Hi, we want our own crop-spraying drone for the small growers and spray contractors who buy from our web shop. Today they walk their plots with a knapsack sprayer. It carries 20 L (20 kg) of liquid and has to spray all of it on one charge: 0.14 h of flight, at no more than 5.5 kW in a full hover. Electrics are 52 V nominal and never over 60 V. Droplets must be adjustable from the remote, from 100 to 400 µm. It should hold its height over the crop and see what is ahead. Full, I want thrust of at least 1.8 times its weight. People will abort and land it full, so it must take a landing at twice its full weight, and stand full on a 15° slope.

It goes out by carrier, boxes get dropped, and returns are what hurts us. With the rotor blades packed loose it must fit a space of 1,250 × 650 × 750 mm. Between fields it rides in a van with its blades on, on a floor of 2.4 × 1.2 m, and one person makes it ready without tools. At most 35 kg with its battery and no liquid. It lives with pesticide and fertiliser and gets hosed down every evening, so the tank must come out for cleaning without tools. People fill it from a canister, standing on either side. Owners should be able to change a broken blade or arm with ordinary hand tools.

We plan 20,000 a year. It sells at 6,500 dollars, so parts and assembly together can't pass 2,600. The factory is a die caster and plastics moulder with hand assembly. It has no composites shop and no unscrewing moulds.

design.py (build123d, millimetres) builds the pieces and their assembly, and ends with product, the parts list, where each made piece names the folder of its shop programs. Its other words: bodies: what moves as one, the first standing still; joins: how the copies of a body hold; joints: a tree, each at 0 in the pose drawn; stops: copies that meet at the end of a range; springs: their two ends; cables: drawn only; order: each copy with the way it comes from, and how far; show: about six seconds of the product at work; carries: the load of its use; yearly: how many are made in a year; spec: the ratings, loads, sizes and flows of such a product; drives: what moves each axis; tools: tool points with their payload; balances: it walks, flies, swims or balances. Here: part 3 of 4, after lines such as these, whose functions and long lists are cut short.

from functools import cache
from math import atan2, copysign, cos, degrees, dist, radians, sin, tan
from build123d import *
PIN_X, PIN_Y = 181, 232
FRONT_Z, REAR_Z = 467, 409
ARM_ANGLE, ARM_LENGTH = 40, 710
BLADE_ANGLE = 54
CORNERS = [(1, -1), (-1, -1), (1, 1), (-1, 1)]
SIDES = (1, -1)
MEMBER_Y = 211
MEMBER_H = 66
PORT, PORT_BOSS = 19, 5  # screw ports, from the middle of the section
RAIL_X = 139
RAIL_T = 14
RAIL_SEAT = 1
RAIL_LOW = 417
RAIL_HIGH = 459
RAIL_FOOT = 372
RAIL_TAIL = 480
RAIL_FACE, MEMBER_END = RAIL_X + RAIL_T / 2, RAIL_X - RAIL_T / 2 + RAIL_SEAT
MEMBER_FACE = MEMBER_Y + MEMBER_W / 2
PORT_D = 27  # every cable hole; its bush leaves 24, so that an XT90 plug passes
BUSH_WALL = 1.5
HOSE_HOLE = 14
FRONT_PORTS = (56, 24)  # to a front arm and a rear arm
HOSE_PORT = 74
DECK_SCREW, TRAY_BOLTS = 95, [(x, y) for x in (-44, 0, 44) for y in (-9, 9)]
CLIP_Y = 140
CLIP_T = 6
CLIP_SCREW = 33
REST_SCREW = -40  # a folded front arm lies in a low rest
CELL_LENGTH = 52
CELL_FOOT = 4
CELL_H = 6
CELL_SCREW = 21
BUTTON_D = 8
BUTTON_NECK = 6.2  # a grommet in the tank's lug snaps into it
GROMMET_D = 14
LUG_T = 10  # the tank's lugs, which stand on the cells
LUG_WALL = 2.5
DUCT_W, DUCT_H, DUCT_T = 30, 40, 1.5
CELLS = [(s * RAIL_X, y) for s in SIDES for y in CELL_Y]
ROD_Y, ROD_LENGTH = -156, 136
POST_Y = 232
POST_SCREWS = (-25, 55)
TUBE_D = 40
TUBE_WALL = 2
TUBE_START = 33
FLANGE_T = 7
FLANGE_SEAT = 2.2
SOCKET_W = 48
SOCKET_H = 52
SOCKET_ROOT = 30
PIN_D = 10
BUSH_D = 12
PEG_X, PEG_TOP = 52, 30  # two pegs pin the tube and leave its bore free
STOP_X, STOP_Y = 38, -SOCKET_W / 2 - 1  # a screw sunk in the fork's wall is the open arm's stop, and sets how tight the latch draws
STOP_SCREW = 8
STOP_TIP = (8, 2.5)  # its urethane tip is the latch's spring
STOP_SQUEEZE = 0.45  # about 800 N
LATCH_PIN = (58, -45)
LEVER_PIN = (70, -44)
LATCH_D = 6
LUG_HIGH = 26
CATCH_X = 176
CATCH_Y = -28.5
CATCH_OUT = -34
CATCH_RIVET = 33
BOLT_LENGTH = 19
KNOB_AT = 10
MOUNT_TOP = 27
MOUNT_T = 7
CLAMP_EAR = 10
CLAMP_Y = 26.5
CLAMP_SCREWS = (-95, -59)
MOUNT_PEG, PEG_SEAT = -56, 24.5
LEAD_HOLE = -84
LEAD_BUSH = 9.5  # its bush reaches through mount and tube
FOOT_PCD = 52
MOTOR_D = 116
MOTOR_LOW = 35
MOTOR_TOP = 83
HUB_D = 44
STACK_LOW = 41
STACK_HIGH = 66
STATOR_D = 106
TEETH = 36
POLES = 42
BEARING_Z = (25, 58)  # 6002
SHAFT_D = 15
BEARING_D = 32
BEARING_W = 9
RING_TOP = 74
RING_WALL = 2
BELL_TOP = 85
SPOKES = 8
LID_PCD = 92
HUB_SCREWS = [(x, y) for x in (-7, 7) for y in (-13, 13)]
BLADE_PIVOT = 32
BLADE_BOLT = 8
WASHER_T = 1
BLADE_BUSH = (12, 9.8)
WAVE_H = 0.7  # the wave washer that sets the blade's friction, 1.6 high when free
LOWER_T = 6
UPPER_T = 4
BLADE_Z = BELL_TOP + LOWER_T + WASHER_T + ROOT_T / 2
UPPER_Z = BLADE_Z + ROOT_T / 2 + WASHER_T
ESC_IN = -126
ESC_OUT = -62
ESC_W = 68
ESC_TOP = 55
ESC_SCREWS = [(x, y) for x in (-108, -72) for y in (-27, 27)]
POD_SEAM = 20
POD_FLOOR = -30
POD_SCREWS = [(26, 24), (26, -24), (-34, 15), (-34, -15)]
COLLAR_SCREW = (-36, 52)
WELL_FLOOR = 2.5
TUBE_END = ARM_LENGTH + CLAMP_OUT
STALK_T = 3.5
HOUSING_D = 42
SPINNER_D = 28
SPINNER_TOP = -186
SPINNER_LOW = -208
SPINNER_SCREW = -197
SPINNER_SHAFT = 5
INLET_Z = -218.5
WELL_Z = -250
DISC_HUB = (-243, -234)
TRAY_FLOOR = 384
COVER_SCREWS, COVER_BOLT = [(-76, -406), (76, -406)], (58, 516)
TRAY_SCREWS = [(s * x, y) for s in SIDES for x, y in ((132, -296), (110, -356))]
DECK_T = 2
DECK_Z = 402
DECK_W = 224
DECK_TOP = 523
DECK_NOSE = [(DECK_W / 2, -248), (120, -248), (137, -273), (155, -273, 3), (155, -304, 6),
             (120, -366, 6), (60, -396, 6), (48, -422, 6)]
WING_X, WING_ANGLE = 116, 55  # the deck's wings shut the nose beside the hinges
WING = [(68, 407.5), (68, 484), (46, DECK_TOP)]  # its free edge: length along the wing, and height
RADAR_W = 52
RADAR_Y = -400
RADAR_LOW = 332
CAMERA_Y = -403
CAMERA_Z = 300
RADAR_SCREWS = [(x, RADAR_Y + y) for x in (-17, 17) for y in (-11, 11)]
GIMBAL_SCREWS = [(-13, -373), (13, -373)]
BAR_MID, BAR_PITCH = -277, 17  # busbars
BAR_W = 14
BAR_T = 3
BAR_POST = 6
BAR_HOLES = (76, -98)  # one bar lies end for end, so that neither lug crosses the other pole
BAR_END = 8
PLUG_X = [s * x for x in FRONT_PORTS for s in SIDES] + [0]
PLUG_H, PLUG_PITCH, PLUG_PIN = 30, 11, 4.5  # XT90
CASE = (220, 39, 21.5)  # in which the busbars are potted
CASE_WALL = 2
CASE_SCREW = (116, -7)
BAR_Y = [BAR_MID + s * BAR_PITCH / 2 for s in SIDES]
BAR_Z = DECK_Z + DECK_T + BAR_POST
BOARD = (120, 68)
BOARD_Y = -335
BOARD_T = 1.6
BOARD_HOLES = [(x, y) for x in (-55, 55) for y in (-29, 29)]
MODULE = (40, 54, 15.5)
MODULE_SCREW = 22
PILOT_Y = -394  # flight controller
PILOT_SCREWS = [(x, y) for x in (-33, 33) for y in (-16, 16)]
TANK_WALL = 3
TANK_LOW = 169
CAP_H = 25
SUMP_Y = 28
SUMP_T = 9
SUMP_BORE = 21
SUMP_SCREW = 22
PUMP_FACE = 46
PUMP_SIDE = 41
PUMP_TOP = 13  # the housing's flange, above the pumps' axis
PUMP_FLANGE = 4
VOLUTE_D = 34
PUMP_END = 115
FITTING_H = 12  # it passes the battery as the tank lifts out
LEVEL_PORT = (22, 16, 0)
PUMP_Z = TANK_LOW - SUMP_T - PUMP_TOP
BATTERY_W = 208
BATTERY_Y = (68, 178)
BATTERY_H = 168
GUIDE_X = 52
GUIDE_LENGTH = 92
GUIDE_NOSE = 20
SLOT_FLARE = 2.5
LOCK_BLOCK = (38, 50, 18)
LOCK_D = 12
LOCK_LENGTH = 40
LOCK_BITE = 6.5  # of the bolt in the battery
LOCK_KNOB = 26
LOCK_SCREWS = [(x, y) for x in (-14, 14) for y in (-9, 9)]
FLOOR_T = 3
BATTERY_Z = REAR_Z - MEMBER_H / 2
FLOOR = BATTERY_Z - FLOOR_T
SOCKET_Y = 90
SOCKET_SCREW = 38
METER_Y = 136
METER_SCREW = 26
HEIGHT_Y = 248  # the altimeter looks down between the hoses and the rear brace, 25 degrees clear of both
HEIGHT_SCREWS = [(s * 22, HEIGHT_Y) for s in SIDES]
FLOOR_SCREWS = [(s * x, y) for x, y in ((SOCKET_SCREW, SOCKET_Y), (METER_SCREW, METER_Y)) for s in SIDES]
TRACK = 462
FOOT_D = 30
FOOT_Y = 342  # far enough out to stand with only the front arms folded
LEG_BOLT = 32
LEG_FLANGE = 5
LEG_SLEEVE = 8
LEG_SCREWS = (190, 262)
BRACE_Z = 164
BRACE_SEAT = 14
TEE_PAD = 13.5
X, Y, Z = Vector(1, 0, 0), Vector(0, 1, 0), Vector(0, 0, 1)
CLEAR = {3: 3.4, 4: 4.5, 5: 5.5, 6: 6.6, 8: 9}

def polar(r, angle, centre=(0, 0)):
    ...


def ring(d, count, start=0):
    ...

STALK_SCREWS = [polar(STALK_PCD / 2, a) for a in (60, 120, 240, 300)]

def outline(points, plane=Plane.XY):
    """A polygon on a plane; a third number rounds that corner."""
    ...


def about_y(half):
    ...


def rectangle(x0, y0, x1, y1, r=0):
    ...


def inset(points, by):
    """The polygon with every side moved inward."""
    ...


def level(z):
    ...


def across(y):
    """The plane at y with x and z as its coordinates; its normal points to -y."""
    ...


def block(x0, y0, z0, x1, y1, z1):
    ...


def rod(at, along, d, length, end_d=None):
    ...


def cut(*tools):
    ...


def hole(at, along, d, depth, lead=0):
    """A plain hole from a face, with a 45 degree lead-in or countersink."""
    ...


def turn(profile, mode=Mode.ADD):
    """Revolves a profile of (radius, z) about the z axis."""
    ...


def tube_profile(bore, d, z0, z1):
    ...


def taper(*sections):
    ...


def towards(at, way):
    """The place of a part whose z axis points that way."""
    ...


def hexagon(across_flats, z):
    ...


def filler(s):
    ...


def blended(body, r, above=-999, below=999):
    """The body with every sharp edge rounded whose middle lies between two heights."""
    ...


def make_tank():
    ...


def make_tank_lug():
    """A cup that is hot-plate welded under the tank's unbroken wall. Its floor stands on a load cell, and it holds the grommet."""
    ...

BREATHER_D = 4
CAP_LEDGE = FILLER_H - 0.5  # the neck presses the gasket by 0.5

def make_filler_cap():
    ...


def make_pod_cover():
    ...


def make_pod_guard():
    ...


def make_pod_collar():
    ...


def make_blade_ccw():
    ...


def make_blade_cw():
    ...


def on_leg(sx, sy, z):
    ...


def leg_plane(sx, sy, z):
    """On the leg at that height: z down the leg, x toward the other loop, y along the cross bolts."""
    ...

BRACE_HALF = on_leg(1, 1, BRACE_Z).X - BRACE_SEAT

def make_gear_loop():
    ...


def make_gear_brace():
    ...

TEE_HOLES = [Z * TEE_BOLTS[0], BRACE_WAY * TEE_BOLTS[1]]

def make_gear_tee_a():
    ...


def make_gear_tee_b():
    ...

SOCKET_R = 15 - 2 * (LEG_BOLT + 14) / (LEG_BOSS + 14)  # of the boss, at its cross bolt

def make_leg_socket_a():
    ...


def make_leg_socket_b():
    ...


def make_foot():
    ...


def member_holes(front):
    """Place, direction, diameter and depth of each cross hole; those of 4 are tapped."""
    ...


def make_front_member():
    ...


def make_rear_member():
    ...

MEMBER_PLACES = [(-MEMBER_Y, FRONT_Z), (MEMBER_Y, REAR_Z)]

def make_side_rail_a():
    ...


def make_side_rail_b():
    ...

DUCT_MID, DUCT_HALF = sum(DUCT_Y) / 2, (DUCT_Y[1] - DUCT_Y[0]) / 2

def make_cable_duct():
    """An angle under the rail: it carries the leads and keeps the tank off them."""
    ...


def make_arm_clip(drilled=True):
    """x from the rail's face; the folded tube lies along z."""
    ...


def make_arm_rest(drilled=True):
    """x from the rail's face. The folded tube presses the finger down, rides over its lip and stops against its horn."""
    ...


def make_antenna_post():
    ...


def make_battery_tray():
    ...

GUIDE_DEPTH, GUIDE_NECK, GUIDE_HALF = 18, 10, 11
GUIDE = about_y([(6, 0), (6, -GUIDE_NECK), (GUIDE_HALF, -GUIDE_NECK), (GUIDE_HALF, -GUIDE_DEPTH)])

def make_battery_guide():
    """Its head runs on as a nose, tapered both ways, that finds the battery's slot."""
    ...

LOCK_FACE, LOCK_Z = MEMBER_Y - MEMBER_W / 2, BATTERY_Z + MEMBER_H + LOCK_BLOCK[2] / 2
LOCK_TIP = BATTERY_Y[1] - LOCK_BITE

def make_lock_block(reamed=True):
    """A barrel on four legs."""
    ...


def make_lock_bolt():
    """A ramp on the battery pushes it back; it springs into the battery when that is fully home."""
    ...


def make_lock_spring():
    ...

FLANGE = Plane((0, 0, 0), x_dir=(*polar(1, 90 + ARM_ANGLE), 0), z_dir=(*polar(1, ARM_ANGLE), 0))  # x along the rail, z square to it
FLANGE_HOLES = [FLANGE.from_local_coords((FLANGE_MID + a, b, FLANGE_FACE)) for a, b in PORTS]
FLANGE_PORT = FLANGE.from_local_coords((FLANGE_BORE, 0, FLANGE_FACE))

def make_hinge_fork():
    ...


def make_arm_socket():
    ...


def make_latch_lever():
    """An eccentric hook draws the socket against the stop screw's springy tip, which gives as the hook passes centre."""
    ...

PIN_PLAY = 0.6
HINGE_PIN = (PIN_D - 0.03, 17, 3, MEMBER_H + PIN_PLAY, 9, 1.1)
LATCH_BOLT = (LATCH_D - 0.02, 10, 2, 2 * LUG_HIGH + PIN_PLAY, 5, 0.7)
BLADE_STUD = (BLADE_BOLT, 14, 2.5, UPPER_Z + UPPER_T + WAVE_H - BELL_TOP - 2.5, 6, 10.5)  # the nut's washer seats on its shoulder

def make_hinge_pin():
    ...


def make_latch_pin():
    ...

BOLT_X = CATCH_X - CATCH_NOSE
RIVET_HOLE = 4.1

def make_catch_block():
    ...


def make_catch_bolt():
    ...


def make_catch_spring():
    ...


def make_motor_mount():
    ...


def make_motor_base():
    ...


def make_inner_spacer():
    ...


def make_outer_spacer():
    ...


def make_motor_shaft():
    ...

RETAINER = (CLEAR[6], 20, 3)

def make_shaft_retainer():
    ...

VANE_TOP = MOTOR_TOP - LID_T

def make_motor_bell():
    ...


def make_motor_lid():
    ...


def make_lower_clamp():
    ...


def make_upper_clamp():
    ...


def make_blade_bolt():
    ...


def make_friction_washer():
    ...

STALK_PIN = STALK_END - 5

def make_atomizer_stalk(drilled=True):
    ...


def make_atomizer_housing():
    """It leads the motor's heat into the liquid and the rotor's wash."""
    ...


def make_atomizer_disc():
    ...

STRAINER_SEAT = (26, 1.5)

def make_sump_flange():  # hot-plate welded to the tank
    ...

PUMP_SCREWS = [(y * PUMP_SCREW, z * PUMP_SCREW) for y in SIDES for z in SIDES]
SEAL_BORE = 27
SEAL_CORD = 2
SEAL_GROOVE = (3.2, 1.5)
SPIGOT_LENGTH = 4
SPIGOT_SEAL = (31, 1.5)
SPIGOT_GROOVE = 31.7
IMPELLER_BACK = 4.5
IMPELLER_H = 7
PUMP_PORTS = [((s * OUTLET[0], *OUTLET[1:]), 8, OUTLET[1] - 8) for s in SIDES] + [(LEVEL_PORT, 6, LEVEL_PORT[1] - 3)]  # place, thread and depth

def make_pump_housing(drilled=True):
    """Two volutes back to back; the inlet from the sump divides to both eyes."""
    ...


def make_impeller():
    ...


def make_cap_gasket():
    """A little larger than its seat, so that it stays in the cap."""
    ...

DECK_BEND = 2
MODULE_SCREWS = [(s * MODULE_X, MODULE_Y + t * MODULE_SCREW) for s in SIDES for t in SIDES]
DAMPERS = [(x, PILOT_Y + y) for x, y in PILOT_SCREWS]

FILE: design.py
CASE_SCREWS = [(s * CASE_SCREW[0], BAR_MID + CASE_SCREW[1]) for s in SIDES]
LUGS = [(abs(x), y) for x, y in zip(BAR_HOLES, BAR_Y)]
CASE_PEGS = [(-abs(x), s * BAR_PITCH / 2) for x, s in zip(BAR_HOLES[::-1], SIDES)]
BAR_PINS, PIN_HOLE = [(x, (PLUG_PITCH - BAR_PITCH) / 2) for x in PLUG_X], PLUG_PIN + 0.1
STANDOFFS = [(x, BOARD_Y + y) for x, y in BOARD_HOLES]
BARREL_D, BARREL_END, PALM_T = 10, 25, 2
LUG_Z = BAR_Z + BAR_T + BARREL_D / 2
WINDOW = rectangle(-20, -9, 20, 9, 3)
WINDOWS = [(s * sum(FRONT_PORTS) / 2, LUG_Z + 6) for s in SIDES] + [((LUGS[0][0] + LUGS[1][0]) / 2, LUG_Z + 2)]  # signal leads, battery leads


@cache
def make_deck():
    back, top, outer = -MEMBER_FACE, DECK_Z + DECK_T, DECK_BEND + DECK_T
    tip = polar(WING[0][0], -WING_ANGLE, (WING_X, back))
    with BuildPart() as part:
        extrude(outline([(back, DECK_TOP), (back, DECK_Z, outer), (DECK_NOSE[-1][1], DECK_Z), (DECK_NOSE[-1][1], top),
                         (back - DECK_T, top, DECK_BEND), (back - DECK_T, DECK_TOP)], Plane.YZ), 200, both=True)
        extrude(outline(about_y([(DECK_W / 2, -200)] + DECK_NOSE), level(DECK_Z)), 200, mode=Mode.INTERSECT)
        extrude(outline(about_y([(WING_X, back, outer), tip, polar(DECK_T, -90 - WING_ANGLE, tip),
                                 (WING_X - DECK_T * tan(radians(WING_ANGLE / 2)), back - DECK_T, DECK_BEND)]), level(WING[0][1])), DECK_TOP - WING[0][1])
        for s in SIDES:
            along = Vector(s * cos(radians(WING_ANGLE)), -sin(radians(WING_ANGLE)))
            extrude(outline([*WING[1:], (WING[1][0], DECK_TOP)], Plane((s * WING_X, back, 0), along, along.cross(Z))), DECK_T, both=True,
                    mode=Mode.SUBTRACT)
            extrude(outline(rectangle(s * (FRONT_PORTS[1] - 16), FRONT_Z - 16, s * (FRONT_PORTS[0] + 16), FRONT_Z + 16, 12), across(back)), DECK_T,
                    mode=Mode.SUBTRACT)  # round the member's bushes
            cut(rod((s * COVER_BOLT[0], back, COVER_BOLT[1]), -Y, 5.4, DECK_T),
                *(rod((s * DECK_SCREW, back, FRONT_Z + t * PORT), -Y, CLEAR[4], DECK_T) for t in SIDES))
        for a, b in WINDOWS:
            extrude(outline([(a + x, b + z, r) for x, z, r in WINDOW], across(back)), DECK_T, mode=Mode.SUBTRACT)
        for places, d in ((TRAY_SCREWS, 5.4), (STANDOFFS + MODULE_SCREWS + DAMPERS + CASE_SCREWS, 4.2), ([(0, PILOT_Y + 10)], 18)):
            cut(*(rod((x, y, DECK_Z), Z, d, DECK_T) for x, y in places))
    return part.part


@cache
def make_busbar():
    with BuildPart() as part:
        with BuildSketch():
            add(outline(rectangle(BAR_HOLES[1] - BAR_END, -BAR_W / 2, BAR_HOLES[0] + BAR_END, BAR_W / 2, 2)))
            with Locations([(x, 0) for x in BAR_HOLES]):
                Circle(CLEAR[5] / 2, mode=Mode.SUBTRACT)
            with Locations(BAR_PINS):
                Circle(PIN_HOLE / 2, mode=Mode.SUBTRACT)
        extrude(amount=BAR_T)
    return part.part


def case_body(wall):
    """The case's form, or the room inside it; both with draft."""
    plan = rectangle(-CASE[0] / 2, -CASE[1] / 2, CASE[0] / 2, CASE[1] / 2, 4)
    body = taper(outline(inset(plan, 1.2 * wall), level(wall)), outline(inset(plan, 0.25 + 0.95 * wall), level(CASE[2])))
    return blended(body, wall / 2, below=wall + 1) if wall else body


def case_notches():
    """For the plus lug's barrel and the minus lead."""
    z = LUG_Z - DECK_Z - DECK_T
    return [Solid.extrude(outline([(x - r, z - r, r - 0.2), (x + r, z - r, r - 0.2), (x + r + 0.3, CASE[2] + 1), (x - r - 0.3, CASE[2] + 1)],
                                  across(CASE[1] / 2 - 4)), Y * 6) for (x, _), r in zip(LUGS, (BARREL_D / 2 + 0.1, 4.7))]


@cache
def make_busbar_case():
    """A rib parts the poles; each bar lies on ledges and over a peg."""
    ear_x, ear_y = CASE_SCREW
    rib = lambda x0, y0, x1, y1, top: taper(outline(rectangle(x0, y0, x1, y1), level(1)), outline(inset(rectangle(x0, y0, x1, y1), 0.2), level(top)))
    with BuildPart() as part:
        add(case_body(0))
        extrude(outline(rectangle(-ear_x - 6, ear_y - 6, ear_x + 6, ear_y + 6, 5)), CASE_WALL)
        cut(case_body(CASE_WALL), *case_notches(), *(rod((s * ear_x, ear_y, 0), Z, CLEAR[3], CASE_WALL) for s in SIDES))
        end, top = BAR_HOLES[0] + BAR_END, BAR_POST + BAR_T + 1
        section = outline(about_y([(2.2, 1), (2.2, CASE_WALL), (1, CASE_WALL, 1), (0.8, top)]), Plane.YZ.offset(-end))
        add(Solid.extrude(section, X * 2 * end) & rib(-end, -3, end, 3, top))
        add([rib(s * x - 0.9, 1 - CASE[1] / 2, s * x + 0.9, CASE[1] / 2 - 1, BAR_POST) for x in (12, 66, 90) for s in SIDES])
        for x, y in CASE_PEGS:
            add(rod((x, y, 1), Z, 5.4, BAR_POST + BAR_T, 5))
            cut(rod((x, y, 0), Z, 2.4, BAR_POST + 2, 2))
    return part.part


@cache
def make_potting():
    """It covers the bars, the sockets' pins and feet, and the lugs with their nuts."""
    top = BAR_Z + BAR_T
    with BuildPart() as part:
        add(Pos(0, BAR_MID, DECK_Z + DECK_T) * (case_body(CASE_WALL) - make_busbar_case()).solids().sort_by(SortBy.VOLUME)[-1])
        split(bisect_by=level(DECK_Z + DECK_T + CASE[2] - 0.5), keep=Keep.BOTTOM)
        cut(*(place * make_busbar() for place in BARS), *(Pos(x, BAR_MID, top) * make_power_plug() for x in PLUG_X))
        cut(*(rod((x, BAR_MID + s * PLUG_PITCH / 2, BAR_Z), Z, PLUG_PIN + 1, BAR_T) for x in PLUG_X for s in SIDES))
        cut(*(Pos(x, y, top) * make_cable_lug() for x, y in LUGS))
        cut(*(rod((x, y, BAR_Z - 2.8), Z, 11, 17.3) for x, y in LUGS))
    return part.part


@cache
def make_power_board():
    with BuildPart() as part:
        with BuildSketch():
            Rectangle(*BOARD)
            with Locations(BOARD_HOLES):
                Circle(1.6, mode=Mode.SUBTRACT)
        extrude(amount=BOARD_T)
    return part.part


@cache
def make_spray_fuse():
    """It is soldered in, so that no car fuse fits."""
    with BuildPart() as part:
        add(block(-7, -4, 0, 7, 4, 6))
    return part.part


# Standard parts

@cache
def screw(kind, m, length):
    """ISO 4762 (cap), ISO 7380 (button), ISO 10642 (sunk) or a pan head for plastics; the shank points to -z."""
    r, tip = m / 2, [(0, -length), (m * 0.38, -length), (m / 2, m * 0.12 - length)]
    with BuildPart() as part:
        if kind == "cap":
            head = {3: 2.75, 4: 3.5, 5: 4.25, 6: 5}[m]
            turn(tip + [(r, 0), (head, 0), (head, 0.9 * m), (0.9 * head, m), (0, m)])
        elif kind == "button":
            head = {3: 2.85, 4: 3.8, 5: 4.75, 6: 5.25}[m]
            turn(tip + [(r, 0), (head, 0), (head, 0.1 * m), (0.75 * head, 0.4 * m), (0.42 * m, 0.55 * m), (0, 0.55 * m)])
        elif kind == "sunk":
            turn(tip + [(r, -0.62 * m), (1.12 * m, 0), (0, 0)])
        else:
            turn([(0, -length), (0.1 * m, -length), (r, 0.8 * m - length), (r, 0), (0.94 * m, 0), (0.94 * m, 0.48 * m),
                  (0.64 * m, 0.83 * m), (0, 0.83 * m)])
        top = {"cap": m, "button": 0.55 * m, "sunk": 0, "pan": 0.83 * m}[kind]
        extrude(hexagon(m * (0.8 if kind == "cap" else 0.62), top), -0.4 * m, mode=Mode.SUBTRACT)
    return part.part


@cache
def set_screw(m, length):
    """ISO 4026."""
    with BuildPart() as part:
        turn([(0, -length), (m * 0.38, -length), (m / 2, m * 0.12 - length), (m / 2, 0), (0, 0)])
        extrude(hexagon(m / 2, 0), -0.58 * m, mode=Mode.SUBTRACT)
    return part.part


@cache
def e_clip(groove, thickness):
    """DIN 6799; it opens toward -x."""
    d = {5: 11, 9: 18.5}[groove]
    with BuildPart() as part:
        turn(tube_profile(groove, d, 0, thickness))
        cut(block(0, -0.42 * groove, 0, -d, 0.42 * groove, thickness))
    return part.part


@cache
def locknut(m):
    flats, body, height = {3: (5.5, 2.4, 4), 4: (7, 3.2, 5), 5: (8, 4.7, 6.2), 6: (10, 5.2, 7), 8: (13, 6.8, 9.2)}[m]
    with BuildPart() as part:
        extrude(hexagon(flats, 0), body)
        add(rod((0, 0, body), Z, 0.94 * flats, height - body, 0.8 * flats))
        hole((0, 0, 0), Z, m, height)
    return part.part


@cache
def sleeve(bore, *steps):
    """A round part from (diameter, z0, z1) steps: rings, bushes, inserts, dowels."""
    with BuildPart() as part:
        for d, z0, z1 in steps:
            turn(tube_profile(bore, d, z0, z1))
    return part.part


@cache
def cable_bush(d, length=5):
    """It lines a cable hole of that diameter; both mouths are rounded."""
    r, wall = d / 2, BUSH_WALL
    with BuildPart() as part:
        turn([(r - wall, -length, 1), (r, -length), (r, 0), (r + wall, 0), (r + wall, wall), (r - wall, wall, 2)])
    return part.part


@cache
def hinge_bush():
    """The chamfer on its flange leads it into the fork."""
    bore = PIN_D / 2 + 0.015
    with BuildPart() as part:
        turn([(bore, -9), (BUSH_D / 2, -9), (BUSH_D / 2, -1), (9, -1), (9, -0.6), (8, 0), (bore, 0)])
    return part.part


@cache
def catch_rivet():  # as set
    grip = -CATCH_OUT - TUBE_D / 2 + TUBE_WALL
    with BuildPart() as part:
        add(rod((0, 0, 0), -Z, 8, grip + 2) & rod((-10, 0, CATCH_OUT), X, TUBE_D - 2 * TUBE_WALL, 20))
        turn([(0, -grip - 2), (2, -grip - 2), (2, 0), (4, 0), (3, 1.2), (0, 1.2)])
    return part.part


@cache
def bearing_outer():
    """The outer ring of a 6002, with its seals."""
    with BuildPart() as part:
        turn(tube_profile(20.5, 28, 0.3, BEARING_W - 0.3))
        turn(tube_profile(26.6, BEARING_D, 0, BEARING_W))
    return part.part


@cache
def o_ring(bore, cord):
    with BuildPart() as part:
        Torus((bore + cord) / 2, cord / 2)
    return part.part


# Bought units

@cache
def arm_tube(hand):
    """Hand: the side that the catch is riveted to."""
    with BuildPart() as part:
        add(rod((TUBE_START, 0, 0), X, TUBE_D, TUBE_END - TUBE_START))
        hole((TUBE_START, 0, 0), X, TUBE_D - 2 * TUBE_WALL, TUBE_END)
        hole((PEG_X, 0, -TUBE_D), Z, 6.1, 2 * TUBE_D)
        hole((CATCH_X + CATCH_RIVET, 0, 0), Y * hand, RIVET_HOLE, TUBE_D)
        cut(rod((ARM_LENGTH + LEAD_HOLE, 0, 0), Z, PORT_D, TUBE_D), rod((ARM_LENGTH + MOUNT_PEG, 0, 0), -Z, 4.1, TUBE_D))
    return part.part


PHASES = (-8, 0, 8)
PHASE_X = -44
PHASE_Z = 29.6
PHASE_PLUG = (-60, -72, -86)  # back of the grip, its front, and the tip of the nose
PHASE_NOSE = about_y([(11, MOUNT_TOP + 2), (11, MOUNT_TOP + 8.5, 3)])  # keyed by its round corners


@cache
def make_phase_plug():
    back, front, tip = PHASE_PLUG
    with BuildPart() as part:
        extrude(outline(rectangle(-12.5, MOUNT_TOP, 12.5, MOUNT_TOP + 10, 1.5), Plane.YZ.offset(front)), back - front)
        extrude(outline(inset(PHASE_NOSE, -0.03), Plane.YZ.offset(tip)), front - tip)
    return part.part


@cache
def make_stator():
    r, yoke = STATOR_D / 2, 33
    tooth = [(yoke, -1.5), (r - 2, -1.5), (r - 2, -3.6), (r - 0.2, -3.6), (r - 0.2, 3.6), (r - 2, 3.6), (r - 2, 1.5), (yoke, 1.5)]
    coil = [(yoke - 1, -1.6), (yoke + 1, -2.7), (r - 4, -3.8), (r - 4, 3.8), (yoke + 1, 2.7), (yoke - 1, 1.6)]
    star = lambda shape: [tuple(Vector(p).rotate(Axis.Z, 360 * k / TEETH))[:2] for k in range(TEETH) for p in shape]
    with BuildPart() as part:
        extrude(outline(star(coil), level(STACK_LOW - 4)), STACK_HIGH - STACK_LOW + 8)
        hole((0, 0, 0), Z, 2 * yoke - 4, 100)
        extrude(outline(star(tooth), level(STACK_LOW)), STACK_HIGH - STACK_LOW)
        hole((0, 0, 0), Z, HUB_D, 100)
        add(block(PHASE_X, -11, MOUNT_TOP + 0.1, PHASE_X + 8, 11, STACK_LOW - 3))  # where the phase leads leave
    return part.part


@cache
def make_magnet_ring():
    inner, gap, half = MOTOR_D / 2 - RING_WALL, STATOR_D / 2 + 0.5, 150 / POLES
    with BuildPart() as part:
        turn(tube_profile(2 * inner, MOTOR_D, MOTOR_LOW, RING_TOP))
        magnets = [polar(r, 360 * k / POLES + a) for k in range(POLES)
                   for r, a in ((inner + 0.3, -half), (gap, -half), (gap, half), (inner + 0.3, half))]
        extrude(Face(Wire.make_circle(inner + 1, level(STACK_LOW))) - outline(magnets, level(STACK_LOW)), STACK_HIGH - STACK_LOW, dir=Z)
        cut(*(Rot(0, 0, 360 * k / SPOKES) * rod((inner - 1, 0, STACK_HIGH + 2.5), X, 4, RING_WALL + 2) for k in range(SPOKES)))  # they throw water out
    return part.part


@cache
def make_speed_controller():
    half = ESC_W / 2
    with BuildPart() as part:
        extrude(outline(rectangle(ESC_IN, -half, ESC_OUT, half, 6), level(MOUNT_TOP)), ESC_TOP - MOUNT_TOP)
        chamfer(part.edges().group_by(Axis.Z)[-1], 2.5)
        for x, y in ESC_SCREWS:
            extrude(outline(rectangle(x - 5, y * 0.82, x + 5, y * 2, 3), level(MOUNT_TOP + 4)), 40, mode=Mode.SUBTRACT)
            hole((x, y, MOUNT_TOP), Z, CLEAR[4], 4)
        cut(*(block(ESC_IN + 14, y - 1.2, ESC_TOP - 5, ESC_OUT, y + 1.2, ESC_TOP) for y in range(-18, 19, 6)))  # fins
        for s in SIDES:  # guard ribs
            extrude(outline([(ESC_IN + 8, ESC_TOP), (ESC_IN + 12, ESC_TOP + 6, 2), (ESC_OUT - 20, ESC_TOP + 6, 2), (ESC_OUT - 12, ESC_TOP)], across(s * 20.7)),
                    1.3, both=True)
        cut(block(ESC_IN, -20, MOUNT_TOP + 10, ESC_IN + 1.5, 20, MOUNT_TOP + 20))  # position lamp
        extrude(outline(rectangle(PHASE_PLUG[1], -19, 0, 19, 2), level(MOUNT_TOP)), ESC_TOP, mode=Mode.SUBTRACT)  # room to grip the phase plug
        extrude(outline(PHASE_NOSE, Plane.YZ.offset(PHASE_PLUG[2] - 0.5)), 20, mode=Mode.SUBTRACT)
    return part.part


@cache
def make_spinner_motor():
    with BuildPart() as part:
        turn([(0, SPINNER_TOP), (SPINNER_D / 2 - 0.05, SPINNER_TOP), (SPINNER_D / 2 - 0.05, SPINNER_LOW), (2.55, SPINNER_LOW),
              (2.55, SPINNER_LOW + 2), (11, SPINNER_LOW + 2), (11, SPINNER_TOP - 2), (0, SPINNER_TOP - 2)])
    return part.part


@cache
def make_spinner_rotor():
    with BuildPart() as part:
        turn([(0, SPINNER_TOP - 2.1), (10.5, SPINNER_TOP - 2.1), (10.5, SPINNER_LOW + 2.1), (SPINNER_SHAFT / 2, SPINNER_LOW + 2.1),
              (SPINNER_SHAFT / 2, DISC_HUB[1]), (2, DISC_HUB[1]), (2, WELL_Z + 1), (0, WELL_Z + 1)])
        cut(block(1.5, -3, WELL_Z, 3, 3, DISC_HUB[1]))
    return part.part


VALVE_X, VALVE_TOP = HOUSING_D / 2 + 6.5, -196

@cache
def make_drip_valve():
    with BuildPart() as part:
        add(rod((VALVE_X, 0, INLET_Z - 6), Z, 12.6, VALVE_TOP - INLET_Z + 6))
        add([rod((VALVE_X, 0, INLET_Z), -X, 9, VALVE_X - HOUSING_D / 2), rod((VALVE_X, 0, INLET_Z), -X, 6, VALVE_X - HOUSING_D / 2 + 7)])
        cut(rod((VALVE_X, 0, VALVE_TOP), -Z, 5, VALVE_TOP - INLET_Z + 2), rod((VALVE_X, 0, INLET_Z), -X, 3.5, 20))
    return part.part


PUMP_LENGTH, EYE_Z = PUMP_END - PUMP_FACE, -IMPELLER_BACK - IMPELLER_H
PUMP_SOCKET = Vector(5, 0, PUMP_LENGTH)


@cache
def make_pump_drive():
    side = PUMP_SIDE / 2
    with BuildPart() as part:
        extrude(outline(rectangle(-side, -side, side, side, 4)), 3)
        turn([(0, -SPIGOT_LENGTH), (VOLUTE_D / 2 - 0.05, -SPIGOT_LENGTH), (VOLUTE_D / 2 - 0.05, 0), (19, 0), (19, PUMP_LENGTH - 3, 2),
              (16, PUMP_LENGTH), (0, PUMP_LENGTH)])
        turn(tube_profile(SPIGOT_GROOVE, VOLUTE_D, 0.8 - SPIGOT_LENGTH, -1.2), Mode.SUBTRACT)
        cut(rod((0, 0, -SPIGOT_LENGTH), Z, 5.1, 3), rod((0, 0, -1), Z, 22, 24), *(rod((a, b, 0), Z, CLEAR[3], 4) for a, b in PUMP_SCREWS))
        hole(PUMP_SOCKET, -Z, 8, 7)
    return part.part


@cache
def make_pump_magnet():
    with BuildPart() as part:
        turn([(0, 22.9), (10.5, 22.9), (10.5, -0.9), (2.5, -0.9), (2.5, EYE_Z + 0.3), (1.5, EYE_Z + 0.3), (1.5, EYE_Z - 5), (0, EYE_Z - 5)])
        cut(block(2, -3, EYE_Z, 3, 3, -IMPELLER_BACK))
    return part.part


BUTTON_WAIST = [(BUTTON_D / 2, LUG_WALL), (BUTTON_NECK / 2, LUG_WALL + 1.5), (BUTTON_NECK / 2, LUG_WALL + 3.2), (BUTTON_D / 2, LUG_WALL + 4.3)]


@cache
def make_tank_grommet():
    """The four hold the tank down with about 100 N, and let go at a firm pull."""
    with BuildPart() as part:
        turn([(r + 0.05, z) for r, z in BUTTON_WAIST] + [(BUTTON_D / 2 + 0.05, LUG_T), (GROMMET_D / 2, LUG_T), (GROMMET_D / 2, LUG_WALL)])
    return part.part


@cache
def make_load_cell():
    """Only its feet touch the rail, and only its middle the tank, so no screw's force passes through the beam."""
    half, r, top = RAIL_T / 2, BUTTON_D / 2, CELL_H + LUG_T - 0.5
    with BuildPart() as part:
        extrude(outline(rectangle(-half, -CELL_LENGTH / 2, half, CELL_LENGTH / 2, 2)), CELL_FOOT)
        extrude(outline(rectangle(-half, -half, half, half)), CELL_H)
        cut(block(-half, 5 - CELL_SCREW, 0, half, CELL_SCREW - 5, 1))
        turn([(0, CELL_H), (r, CELL_H), *((x, CELL_H + z) for x, z in BUTTON_WAIST), (r - 1.5, top), (0, top)])
        cut(*(rod((0, s * CELL_SCREW, 0), Z, CLEAR[4], CELL_FOOT) for s in SIDES))
    return part.part


SENSOR_H, LEAD_PLUG = 14, (12, 18, 8, 6)  # M8 round connector to IEC 61076-2-104
PLUG_ELBOW = (0, 22, 8)


@cache
def make_pump_plug():
    """Angled; its lead leaves along +y."""
    d, _, m, length = LEAD_PLUG
    with BuildPart() as part:
        add([stud_post(d, PLUG_ELBOW[2] + 5, m, length), rod((0, 0, PLUG_ELBOW[2]), Y, 9, PLUG_ELBOW[1], 6)])
    return part.part


@cache
def make_level_sensor():
    with BuildPart() as part:
        add(stud_post(12, SENSOR_H, 6, 8))
        hole((0, 0, SENSOR_H), -Z, 8, 7)
    return part.part


@cache
def make_breather_valve():
    r = BREATHER_D / 2
    with BuildPart() as part:
        turn([(1.25, 0.8), (3.5, 0.8), (3.5, 0), (r, 0), (r, -2.5), (r + 0.5, -2.5), (r - 0.2, -4.5), (0.6, -9), (0, -9), (0, -8.5), (1.25, -4)])
    return part.part


@cache
def make_strainer():
    r, rim, seat = SUMP_BORE / 2 - 0.5, STRAINER_SEAT[0] / 2 - 0.1, STRAINER_SEAT[1]
    with BuildPart() as part:
        turn([(7, 0), (rim, 0), (rim, seat), (r, seat), (r, 48), (0, 48), (0, 47), (r - 0.8, 47), (r - 0.8, seat), (7, seat)])
        cut(*(Rot(0, 0, a) * block(-12, -0.6, SUMP_T + TANK_WALL, 12, 0.6, 44) for a in range(0, 180, 30)))
    return part.part


@cache
def make_battery():
    half, (front, back) = BATTERY_W / 2, BATTERY_Y
    with BuildPart() as part:
        extrude(outline(rectangle(-half, front, half, back, 10)), BATTERY_H)
        chamfer(part.edges().group_by(Axis.Z)[-1], 6)
        for s in SIDES:
            slot = [(s * GUIDE_X + x, LOCK_FACE + y) for x, y in inset(GUIDE, -0.3)]
            extrude(outline(slot), GUIDE_LENGTH + GUIDE_NOSE + 2, mode=Mode.SUBTRACT)
            cut(taper(outline(inset(slot, -SLOT_FLARE)), outline(slot, level(4 * SLOT_FLARE))))
            cut(block(-60, (front + back) / 2 + s * 9, BATTERY_H - 26, 60, (front + back) / 2 + s * 34, BATTERY_H))  # handle
            cut(*(block(s * half, y, 30, s * (half - 2), y + 6, BATTERY_H - 30) for y in range(front + 16, back - 16, 12)))  # cooling slots
        cut(block(-60, (front + back) / 2 - 10, BATTERY_H - 26, 60, (front + back) / 2 + 10, BATTERY_H - 10))
        cut(*(block(s * 5.8, SOCKET_Y - 1.6, 0, s * 22.2, SOCKET_Y + 1.6, 19) for s in SIDES))  # contacts
        hole((0, back, LOCK_Z - BATTERY_Z), -Y, LOCK_D + 0.6, LOCK_BITE + 1)
        extrude(outline([(back, 0), (back, 24), (back - LOCK_BITE - 1, 0)], Plane.YZ), LOCK_D, both=True, mode=Mode.SUBTRACT)  # ramp for the bolt
    return part.part


@cache
def make_battery_socket():
    with BuildPart() as part:
        extrude(outline(rectangle(-SOCKET_SCREW - 8, -13, SOCKET_SCREW + 8, 13, 3)), -4)
        add([block(-30, -11, -22, 30, 11, 0), block(-25, -7, 0, 25, 7, FLOOR_T - 0.5)])
        add([block(s * 6, -1.5, 0, s * 22, 1.5, FLOOR_T + 18) for s in SIDES])  # blades
        cut(*(rod((s * SOCKET_SCREW, 0, 0), -Z, CLEAR[4], 4) for s in SIDES))
    return part.part


METER_PORT, METER_H = 19, 30


@cache
def make_flow_meter():
    with BuildPart() as part:
        extrude(outline(rectangle(-METER_SCREW - 6, -8, METER_SCREW + 6, 8, 3)), -4)
        extrude(outline(rectangle(-20, -24, 20, 24, 4)), -METER_H)
        for s in SIDES:
            add([rod((s * METER_PORT * 0.6, -14, -METER_H), -Z, 13, 10), rod((s * 20, 15, -20), X * s, 13, 10)])
            cut(rod((s * METER_PORT * 0.6, -14, -METER_H - 10), Z, 6, 22), rod((s * 30, 15, -20), X * -s, 6, 20),
                rod((s * METER_PORT * 0.6, -16, -20), Y, 5.8, 33), rod((s * METER_SCREW, 0, 0), -Z, CLEAR[4], 4))
    return part.part


@cache
def make_front_radar():
    with BuildPart() as part:
        extrude(outline(rectangle(-RADAR_W / 2, RADAR_Y - 17, RADAR_W / 2, RADAR_Y + 17, 4), level(RADAR_LOW)), TRAY_FLOOR - RADAR_LOW)
        cut(*(rod((x, y, TRAY_FLOOR), -Z, 3, 7) for x, y in RADAR_SCREWS))
    return part.part


@cache
def make_height_radar():
    with BuildPart() as part:
        extrude(outline(rectangle(-28, HEIGHT_Y - 22, 28, HEIGHT_Y + 22, 6), level(FLOOR)), -12)
        cut(*(rod((x, y, FLOOR), -Z, 3, 7) for x, y in HEIGHT_SCREWS))
    return part.part


@cache
def make_gimbal():
    back, under = GIMBAL_SCREWS[0][1], RADAR_LOW - 1
    with BuildPart() as part:
        extrude(outline(rectangle(-20, back - 8, 20, back + 8, 3), level(TRAY_FLOOR)), under - 6 - TRAY_FLOOR)
        add([block(-15, CAMERA_Y - 8, under - 6, 15, back, under), block(-7, CAMERA_Y - 5, CAMERA_Z, 7, CAMERA_Y + 5, under),
             rod((-7, CAMERA_Y, CAMERA_Z), X, 14, 14)])
        add([rod((0, back, under + 3), X, 14, 42), rod((40, back, under + 5), Vector(1, 0, 0.8), 5, 14)])  # servo and its plug
        cut(*(rod((x, y, TRAY_FLOOR), -Z, 3, 7) for x, y in GIMBAL_SCREWS), rod((-7, CAMERA_Y, CAMERA_Z), X, 6.1, 14))
    return part.part


@cache
def make_camera():
    with BuildPart() as part:
        with BuildSketch(Plane.XZ):
            SlotOverall(82, 36)
        extrude(amount=14, both=True)
        fillet(part.edges().filter_by(Plane.XZ), 4)
        cut(block(-7.1, -7.5, -7.5, 7.1, 20, 20))
        add(rod((-8, 0, 0), X, 6, 16))
        for x, d in ((0, 20), (-26, 16), (26, 16)):  # lens and two lamps
            cut(rod((x, -14, 0), Y, d, 2, d - 3))
    return part.part


@cache
def make_rear_camera():
    with BuildPart() as part:
        extrude(outline(rectangle(-8, -PORT - 6, 8, PORT + 6, 3), Plane.XZ), -4)
        extrude(outline(rectangle(-20, -13, 20, 13, 6), Plane.XZ), -24)
        cut(rod((0, 24, 0), -Y, 16, 2, 13), *(rod((0, 0, s * PORT), Y, CLEAR[4], 4) for s in SIDES))
    return part.part


@cache
def make_module():
    w, length, h = MODULE
    with BuildPart() as part:
        extrude(outline(rectangle(-w / 2, -length / 2, w / 2, length / 2, 4)), h)
        cut(*(rod((0, s * MODULE_SCREW, 0), Z, CLEAR[3], h) for s in SIDES), *(block(s * w / 2, -16, 5, s * (w / 2 - 2), 16, 12) for s in SIDES))  # sockets
    return part.part


PILOT_H = 20


@cache
def make_flight_controller():
    with BuildPart() as part:
        extrude(outline(rectangle(-38, -21, 38, 21, 4)), 2)
        extrude(outline(rectangle(-28, -21, 28, 21, 3)), PILOT_H)
        cut(*(rod((x, y, 0), Z, CLEAR[3], 2) for x, y in PILOT_SCREWS))
    return part.part


@cache
def stud_post(d, h, m, stud, depth=0):
    """A round unit on a threaded stud; with depth, it is tapped at the top."""
    with BuildPart() as part:
        turn([(0, -stud), (m / 2, -stud), (m / 2, 0), (d / 2, 0), (d / 2, h - 0.8), (d / 2 - 0.8, h), (0, h)])
        if depth:
            hole((0, 0, h), -Z, m, depth)
    return part.part


@cache
def make_power_plug():  # XT90 socket and plug
    with BuildPart() as part:
        extrude(outline(about_y([(5.25, -10.75, 3), (5.25, 10.75)]), level(2)), PLUG_H - 2)
        add([rod((0, s * PLUG_PITCH / 2, 2), -Z, d, length) for s in SIDES for d, length in ((6, 2), (PLUG_PIN, BAR_T + 3.5))])
    return part.part


@cache
def make_edge_grommet():
    with BuildPart() as part:
        extrude(outline(inset(WINDOW, -0.03)), -DECK_T)  # pressed into the deck
        extrude(outline(inset(WINDOW, -2)), 1.5)
        extrude(outline(inset(WINDOW, 1)), DECK_T, both=True, mode=Mode.SUBTRACT)
    return part.part


@cache
def make_cable_lug():
    with BuildPart() as part:
        extrude(outline(rectangle(-BAR_W / 2, -BAR_W / 2, BAR_W / 2, BAR_W / 2, 3)), PALM_T)
        extrude(outline([(6, 0), (8.5, 0), (8.5, 8), (6, PALM_T)], Plane.YZ), 4, both=True)
        add(rod((0, 8, BARREL_D / 2), Y, BARREL_D, BARREL_END - 8))
        hole((0, 0, 0), Z, 5.3, PALM_T)
    return part.part


# Places

def each(frames, *places):
    return [frame * place for frame in frames for place in places]


def heading(sx, sy):
    return degrees(atan2(sy * sin(radians(ARM_ANGLE)), sx * cos(radians(ARM_ANGLE))))


def under(x, y, z):
    """A screw or nut that is put in from below."""
    return Location((x, y, z), (180, 0, 0))


ARMS = [Location((sx * PIN_X, sy * PIN_Y, FRONT_Z if sy < 0 else REAR_Z), (0, 0, heading(sx, sy))) for sx, sy in CORNERS]
HINGES = [arm * Rot(180 * (sx == sy), 0, 0) for arm, (sx, sy) in zip(ARMS, CORNERS)]  # turned over, one hinge serves both hands
PODS = each(ARMS, Pos(ARM_LENGTH, 0, 0))
ROTORS = [Location(pod.position, (0, 0, -sx * sy * BLADE_ANGLE)) for pod, (sx, sy) in zip(PODS, CORNERS)]
BLADES = each(ROTORS, *(Rot(0, 0, a) * Pos(BLADE_PIVOT, 0, 0) for a in (0, 180)))
RAILS = [Plane((s * RAIL_X, 0, 0), x_dir=Y, z_dir=X).location for s in SIDES]
CLIPS = [Plane((sx * RAIL_FACE, -sy * CLIP_Y, FRONT_Z if sy < 0 else REAR_Z), x_dir=X * sx, z_dir=Y * -sx).location for sx, sy in CORNERS]
PORT_BUSHES = [towards(Vector(0, *place) + at, -along) for front, place in zip((True, False), MEMBER_PLACES)
               for at, along, d, _ in member_holes(front) if d == PORT_D]
POSTS = [Pos(s * RAIL_X, POST_Y, RAIL_TAIL) for s in SIDES]
GUIDES = [Pos(s * GUIDE_X, LOCK_FACE, BATTERY_Z) for s in SIDES]
SCALES = [Location((x, y, RAIL_HIGH), (0, 0, 180 * (x < 0))) for x, y in CELLS]
STOP_TIPS = each(HINGES, Location((STOP_X, STOP_SQUEEZE - SOCKET_W / 2, 0), (90, 0, 0)))
BARS = [Location((0, y, BAR_Z), (0, 0, a)) for y, a in zip(BAR_Y, (0, 180))]
LINER = FLANGE_T + RAIL_T - 2 * RAIL_SEAT
LEGS = [leg_plane(*c, RAIL_FOOT).location for c in CORNERS]
LEG_BOLTS = [leg * Rot(0, 0, 180 * (sx == sy)) for leg, (sx, sy) in zip(LEGS, CORNERS)]  # their heads look inward
TEES = [leg_plane(*c, BRACE_Z).location for c in CORNERS]
PUMP = Pos(0, SUMP_Y, PUMP_Z)
PUMPS = [PUMP * Plane((s * PUMP_FACE, 0, 0), x_dir=Y, z_dir=X * s).location for s in SIDES]
SENSOR = PUMP * towards(LEVEL_PORT, Y)
PUMP_PLUGS = [pump * Location(PUMP_SOCKET, (0, 0, a)) for pump, a in zip(PUMPS, (0, 180))]
LATCHES = [Location((hinge * Pos(*LATCH_PIN)).position, arm.orientation) for hinge, arm in zip(HINGES, ARMS)]
DECK_UP, BOARD_Z = DECK_Z + DECK_T, DECK_Z + 10


if __name__ == "__main__":
    assembly = Compound(children=[
        RAILS[0] * make_side_rail_a(),  # Side rail A-1
        RAILS[1] * make_side_rail_b(),  # Side rail B-1
        Pos(0, *MEMBER_PLACES[0]) * make_front_member(),  # Front member-1
        Pos(0, *MEMBER_PLACES[1]) * make_rear_member(),  # Rear member-1
        *[p * cable_bush(PORT_D) for p in PORT_BUSHES],  # Cable bush
        *[under(s * HOSE_PORT, MEMBER_Y, BATTERY_Z) * cable_bush(HOSE_HOLE) for s in SIDES],  # Hose bush
        *[p * make_hinge_fork() for p in HINGES],  # Hinge fork
        *[p * screw("cap", 6, 30) for p in each(HINGES, *(towards(at - FLANGE.z_dir * FLANGE_SEAT, FLANGE.z_dir) for at in FLANGE_HOLES))],  # Fork screw
        *[p * cable_bush(PORT_D, LINER) for p in each(HINGES, towards(FLANGE_PORT, FLANGE.z_dir))],  # Fork liner
        *[p * set_screw(10, STOP_SCREW) for p in each(STOP_TIPS, Pos(0, 0, STOP_TIP[1] + STOP_SCREW))],  # Stop screw
        *[p * sleeve(0, (STOP_TIP[0], 0, STOP_TIP[1])) for p in STOP_TIPS],  # Stop tip
        *[p * make_arm_rest() for p in CLIPS[:2]],  # Arm rest
        *[p * make_arm_clip() for p in CLIPS[2:]],  # Arm clip
        *[p * towards((CLIP_T, y, 0), X) * screw("button", 5, 14) for p, y in zip(CLIPS, 2 * [REST_SCREW] + 2 * [CLIP_SCREW])],  # Clip screw
        *[p * make_load_cell() for p in SCALES],  # Load cell
        *[p * screw("button", 4, 10) for p in each(SCALES, *(Pos(0, s * CELL_SCREW, CELL_FOOT) for s in SIDES))],  # Cell screw
        *[Location((s * RAIL_X, DUCT_MID, RAIL_LOW), (0, 0, 180 * (s < 0))) * make_cable_duct() for s in SIDES],  # Cable duct
        *[under(x, y, RAIL_LOW - DUCT_T) * screw("button", 4, 8) for x, y in CELLS],  # Duct screw
        *[under(s * RAIL_X, ROD_Y, RAIL_LOW) * stud_post(9, ROD_LENGTH, 5, 7) for s in SIDES],  # Radio antenna
        *[p * stud_post(20, 44, 4, 6) for p in POSTS],  # Satellite antenna
        *[p * make_antenna_post() for p in POSTS],  # Antenna post
        *[p * screw("button", 4, 10) for p in each(POSTS, *(Pos(0, y, 3) for y in POST_SCREWS))],  # Post screw
        Pos(0, MEMBER_FACE, REAR_Z) * make_rear_camera(),  # Rear camera-1
        *[towards((0, MEMBER_FACE + 4, REAR_Z + s * PORT), Y) * screw("button", 4, 10) for s in SIDES],  # Camera screw

        Pos(0, 0, BATTERY_Z) * make_battery_tray(),  # Battery tray-1
        *[under(x, MEMBER_Y + y, FLOOR) * screw("button", 4, 8) for x, y in TRAY_BOLTS],  # Battery tray screw
        *[p * make_battery_guide() for p in GUIDES],  # Battery guide
        *[p * screw("sunk", 4, 25) for p in each(GUIDES, *(towards((0, 0.1 - GUIDE_DEPTH, MEMBER_H / 2 + s * PORT), -Y) for s in SIDES))],  # Guide screw
        Pos(0, SOCKET_Y, FLOOR) * make_battery_socket(),  # Battery socket-1
        Pos(0, METER_Y, FLOOR) * make_flow_meter(),  # Flow meter-1
        *[Pos(x, y, BATTERY_Z - 0.1) * screw("sunk", 4, 14) for x, y in FLOOR_SCREWS],  # Floor screw
        *[under(x, y, FLOOR - 4) * locknut(4) for x, y in FLOOR_SCREWS],  # Floor nut
        make_height_radar(),  # Height radar-1
        *[Pos(x, y, BATTERY_Z) * screw("button", 3, 8) for x, y in HEIGHT_SCREWS],  # Radar screw
        Pos(0, LOCK_FACE, LOCK_Z) * make_lock_block(),  # Lock block-1
        *[Pos(x, MEMBER_Y + y, LOCK_Z) * screw("cap", 4, 16) for x, y in LOCK_SCREWS],  # Lock screw
        towards((0, LOCK_TIP + LOCK_LENGTH, LOCK_Z), Y) * make_lock_spring(),  # Lock spring-1
        Location((0, LOCK_TIP, LOCK_Z), (-90, 0, 0)) * make_lock_bolt(),  # Lock bolt-1
        Pos(0, LOCK_TIP + LOCK_KNOB, LOCK_Z + LOCK_BLOCK[2] / 2 + 0.3) * stud_post(14, 16, 4, 14),  # Lock knob-1
        Pos(0, 0, BATTERY_Z) * make_battery(),  # Battery-1

        *[Rot(0, 0, a) * make_gear_loop() for a in (0, 180)],  # Gear loop
        *[Pos(sx * TRACK / 2, sy * FOOT_Y, FOOT_D / 2) * Rot(90, 0, 0) * make_foot() for sx, sy in CORNERS],  # Foot
        *[p * make_gear_tee_a() for p in TEES],  # Gear tee A
        *[p * make_gear_tee_b() for p in TEES],  # Gear tee B
        *[Plane(on_leg(1, s, BRACE_Z) - X * (BRACE_HALF + BRACE_SEAT), x_dir=X, z_dir=leg_plane(1, s, BRACE_Z).y_dir).location * make_gear_brace() for s in (-1, 1)],  # Gear brace
        *[p * screw("button", 4, 35) for p in each(TEES, *(towards(at + Y * TEE_PAD, Y) for at in TEE_HOLES))],  # Tee screw
        *[p * locknut(4) for p in each(TEES, *(towards(at - Y * TEE_PAD, -Y) for at in TEE_HOLES))],  # Tee nut
        *[p * make_leg_socket_a() for p in LEGS[1:3]],  # Leg socket A
        *[p * make_leg_socket_b() for p in LEGS[::3]],  # Leg socket B
        *[p * screw("button", 4, 35) for p in each(LEG_BOLTS, towards((0, SOCKET_R + 0.1, LEG_BOLT), Y))],  # Leg bolt
        *[p * locknut(4) for p in each(LEG_BOLTS, towards((0, -SOCKET_R - 0.1, LEG_BOLT), -Y))],  # Leg nut
        *[under(sx * RAIL_X, sy * y, RAIL_FOOT) * sleeve(CLEAR[6], (LEG_SLEEVE, 0, LEG_FLANGE)) for sx, sy in CORNERS for y in LEG_SCREWS],  # Leg sleeve
        *[under(sx * RAIL_X, sy * y, RAIL_FOOT - LEG_FLANGE) * screw("button", 6, 14) for sx, sy in CORNERS for y in LEG_SCREWS],  # Leg screw

        *[p * make_arm_socket() for p in HINGES],  # Arm socket
        *[p * hinge_bush() for p in each(HINGES, Pos(0, 0, SOCKET_H / 2), under(0, 0, -SOCKET_H / 2))],  # Hinge bush
        *[p * cable_bush(PORT_D) for p in each(HINGES, towards((SOCKET_ROOT, 0, 0), -X))],  # Socket bush
        *[p * arm_tube(1) for p in ARMS[1:3]],  # Arm tube A
        *[p * arm_tube(-1) for p in ARMS[::3]],  # Arm tube B
        *[p * set_screw(6, 12) for p in each(HINGES, Pos(PEG_X, 0, PEG_TOP), under(PEG_X, 0, -PEG_TOP))],  # Socket screw
        *[p * make_hinge_pin() for p in each(ARMS, Pos(0, 0, MEMBER_H / 2))],  # Hinge pin
        *[p * e_clip(*HINGE_PIN[4:]) for p in each(ARMS, under(0, 0, -MEMBER_H / 2 - PIN_PLAY))],  # Hinge clip
        *[p * make_latch_lever() for p in HINGES],  # Latch lever
        *[p * sleeve(0, (LATCH_D, 0, 35)) for p in each(HINGES, Pos(*LEVER_PIN, -17.5))],  # Lever pin
        *[p * make_latch_pin() for p in each(LATCHES, Pos(0, 0, LUG_HIGH))],  # Latch pin
        *[p * e_clip(*LATCH_BOLT[4:]) for p in each(LATCHES, under(0, 0, -LUG_HIGH - PIN_PLAY))],  # Latch clip
        *[p * make_catch_block() for p in HINGES],  # Catch block
        *[p * catch_rivet() for p in each(HINGES, Location((CATCH_X + CATCH_RIVET, CATCH_OUT, 0), (90, 0, 0)))],  # Catch rivet
        *[p * make_catch_spring() for p in each(HINGES, towards((BOLT_X + BOLT_LENGTH, CATCH_Y, 0), X))],  # Catch spring
        *[p * make_catch_bolt() for p in each(HINGES, Location((BOLT_X, CATCH_Y, 0), (0, 90, 0)))],  # Catch bolt
        *[p * screw("cap", 3, 8) for p in each(HINGES, towards((BOLT_X + KNOB_AT, CATCH_OUT - 0.2, 0), -Y))],  # Catch knob

        *[p * make_motor_mount() for p in PODS],  # Motor mount
        *[p * screw("cap", 4, 20) for p in each(PODS, *(under(x, CLAMP_Y, -CLAMP_EAR) for x in CLAMP_SCREWS))],  # Clamp screw
        *[p * screw("button", 4, 8) for p in each(PODS, under(MOUNT_PEG, 0, -PEG_SEAT))],  # Mount peg
        *[p * cable_bush(PORT_D, LEAD_BUSH) for p in each(PODS, Pos(LEAD_HOLE, 0, MOUNT_TOP - BUSH_WALL))],  # Mount bush
        *[p * make_speed_controller() for p in PODS],  # Speed controller
        *[p * make_phase_plug() for p in PODS],  # Phase plug
        *[p * screw("cap", 4, 10) for p in each(PODS, *(Pos(x, y, MOUNT_TOP + 4) for x, y in ESC_SCREWS))],  # Controller screw
        *[p * make_motor_base() for p in PODS],  # Motor base
        *[p * screw("cap", 5, 14) for p in each(PODS, *(under(x, y, MOUNT_TOP - MOUNT_T) for x, y in ring(FOOT_PCD, 4)))],  # Motor screw
        *[p * make_stator() for p in PODS],  # Stator
        *[p * bearing_outer() for p in each(PODS, *(Pos(0, 0, z) for z in BEARING_Z))],  # Bearing outer ring
        *[p * sleeve(SHAFT_D, (20.4, 0, BEARING_W)) for p in each(PODS, *(Pos(0, 0, z) for z in BEARING_Z))],  # Bearing inner ring
        *[p * make_outer_spacer() for p in each(PODS, Pos(0, 0, BEARING_Z[0] + BEARING_W))],  # Outer spacer
        *[p * make_inner_spacer() for p in each(PODS, Pos(0, 0, BEARING_Z[0] + BEARING_W))],  # Inner spacer
        *[p * make_motor_shaft() for p in ROTORS],  # Motor shaft
        *[p * make_shaft_retainer() for p in each(ROTORS, Pos(0, 0, BEARING_Z[0] - RETAINER[2]))],  # Shaft retainer
        *[p * screw("cap", 6, 14) for p in each(ROTORS, under(0, 0, BEARING_Z[0] - RETAINER[2]))],  # Retainer screw
        *[p * make_motor_bell() for p in ROTORS],  # Motor bell
        *[p * make_magnet_ring() for p in ROTORS],  # Magnet ring
        *[p * make_motor_lid() for p in each(ROTORS, Pos(0, 0, VANE_TOP))],  # Motor lid
        *[p * screw("button", 3, 8) for p in each(ROTORS, *(Pos(x, y, MOTOR_TOP) for x, y in ring(LID_PCD, 4)))],  # Lid screw
        *[p * make_pod_cover() for p in PODS],  # Pod cover
        *[p * screw("button", 4, 8) for p in each(PODS, *(under(x, y, MOUNT_TOP - MOUNT_T - WELL_FLOOR) for x, y in POD_SCREWS))],  # Pod screw
        *[p * make_pod_collar() for p in PODS],  # Pod collar
        *[p * screw("pan", 2.9, 9.5) for p in each(PODS, *(Pos(COLLAR_SCREW[0], s * COLLAR_SCREW[1], POD_SEAM + WELL_FLOOR) for s in SIDES))],  # Collar screw
        *[p * make_pod_guard() for p in PODS[:2]],  # Pod guard
        *[p * screw("pan", 3.5, 13) for p in each(PODS[:2], *(under(x, y, POD_FLOOR - WELL_FLOOR) for x, y in STALK_SCREWS))],  # Guard screw

        *[p * make_lower_clamp() for p in each(ROTORS, Pos(0, 0, BELL_TOP))],  # Lower clamp
        *[p * screw("sunk", 4, 16) for p in each(ROTORS, *(Pos(x, y, BELL_TOP + LOWER_T - 0.1) for x, y in HUB_SCREWS))],  # Hub screw
        *[p * make_blade_bolt() for p in each(BLADES, under(0, 0, BELL_TOP + BLADE_STUD[2]))],  # Blade bolt
        *[p * make_friction_washer() for p in each(BLADES, Pos(0, 0, BELL_TOP + LOWER_T), Pos(0, 0, UPPER_Z - WASHER_T))],  # Friction washer
        *[p * make_blade_cw() for p in each(BLADES[:2] + BLADES[6:], Pos(0, 0, BLADE_Z))],  # Blade CW
        *[p * make_blade_ccw() for p in each(BLADES[2:6], Pos(0, 0, BLADE_Z))],  # Blade CCW
        *[p * sleeve(BLADE_BOLT + 0.03, (BLADE_BUSH[0] + 0.04, 0, BLADE_BUSH[1])) for p in each(BLADES, Pos(0, 0, BLADE_Z - BLADE_BUSH[1] / 2))],  # Blade bush
        *[p * make_upper_clamp() for p in each(ROTORS, Pos(0, 0, UPPER_Z))],  # Upper clamp
        *[p * sleeve(8.4, (16, 0, 0.5)) for p in each(BLADES, Pos(0, 0, UPPER_Z + UPPER_T))],  # Wave washer
        *[p * sleeve(6.4, (18, 0, 1.6)) for p in each(BLADES, Pos(0, 0, UPPER_Z + UPPER_T + WAVE_H))],  # Blade washer
        *[p * locknut(6) for p in each(BLADES, Pos(0, 0, UPPER_Z + UPPER_T + WAVE_H + 1.6))],  # Blade nut

        *[p * make_atomizer_stalk() for p in PODS[2:]],  # Atomizer stalk
        *[p * screw("pan", 3.5, 13) for p in each(PODS[2:], *(under(x, y, POD_FLOOR - STALK_T - 0.03) for x, y in STALK_SCREWS))],  # Stalk screw
        *[p * make_atomizer_housing() for p in PODS[2:]],  # Atomizer housing
        *[p * screw("button", 4, 8) for p in each(PODS[2:], *(towards((0, s * HOUSING_D / 2, STALK_PIN), Y * s) for s in SIDES))],  # Housing screw
        *[p * sleeve(SPINNER_SHAFT, (12, SPINNER_LOW - 4, SPINNER_LOW)) for p in PODS[2:]],  # Shaft seal
        *[p * make_spinner_motor() for p in PODS[2:]],  # Atomizer motor
        *[p * make_spinner_rotor() for p in PODS[2:]],  # Atomizer rotor
        *[p * set_screw(4, 6) for p in each(PODS[2:], towards((-SPINNER_D / 2 + 0.05 - 6, 0, SPINNER_SCREW), -X))],  # Atomizer set screw
        *[p * make_atomizer_disc() for p in PODS[2:]],  # Atomizer disc
        *[p * locknut(4) for p in each(PODS[2:], under(0, 0, DISC_HUB[0]))],  # Disc nut
        *[p * make_drip_valve() for p in PODS[2:]],  # Drip valve

        make_tank(),  # Tank-1
        *[p * make_tank_lug() for p in each(SCALES, Pos(0, 0, CELL_H))],  # Tank lug
        *[p * make_tank_grommet() for p in each(SCALES, Pos(0, 0, CELL_H))],  # Tank grommet
        *[filler(s) * make_filler_cap() for s in SIDES],  # Filler cap
        *[filler(s) * Pos(0, 0, CAP_LEDGE) * make_cap_gasket() for s in SIDES],  # Cap gasket
        *[filler(s) * Pos(0, 0, CAP_H + 4) * make_breather_valve() for s in SIDES],  # Breather valve
        Pos(0, SUMP_Y, TANK_LOW) * make_sump_flange(),  # Sump flange-1
        *[under(0, SUMP_Y + s * SUMP_SCREW, TANK_LOW - SUMP_T) * sleeve(5, (6, -8, 0)) for s in SIDES],  # Sump insert
        Pos(0, SUMP_Y, TANK_LOW - SUMP_T) * make_strainer(),  # Strainer-1
        PUMP * make_pump_housing(),  # Pump housing-1
        PUMP * Pos(0, 0, PUMP_TOP - SEAL_GROOVE[1] / 2) * o_ring(SEAL_BORE, SEAL_CORD),  # Sump seal-1
        *[PUMP * under(0, s * SUMP_SCREW, PUMP_TOP - PUMP_FLANGE - 0.1) * stud_post(14, 8, 5, 12) for s in SIDES],  # Thumb screw
        SENSOR * make_level_sensor(),  # Level sensor-1
        *[PUMP * towards(at, Y) * sleeve(5.5, (8, -7, 0), (13, 0, FITTING_H)) for at, _, _ in PUMP_PORTS[:2]],  # Hose fitting
        *[p * make_pump_drive() for p in PUMPS],  # Pump drive
        *[p * make_pump_magnet() for p in PUMPS],  # Pump magnet
        *[p * o_ring(*SPIGOT_SEAL) for p in each(PUMPS, Pos(0, 0, -2.2))],  # Pump seal
        *[p * make_impeller() for p in each(PUMPS, under(0, 0, -IMPELLER_BACK))],  # Impeller
        *[p * locknut(3) for p in each(PUMPS, under(0, 0, EYE_Z))],  # Impeller nut
        *[p * screw("pan", 2.9, 9.5) for p in each(PUMPS, *(Pos(a, b, 3) for a, b in PUMP_SCREWS))],  # Pump screw
        *[p * make_pump_plug() for p in PUMP_PLUGS],  # Pump plug
        SENSOR * Pos(0, 0, SENSOR_H) * stud_post(*LEAD_PLUG),  # Lead plug-1

        make_deck(),  # Deck-1
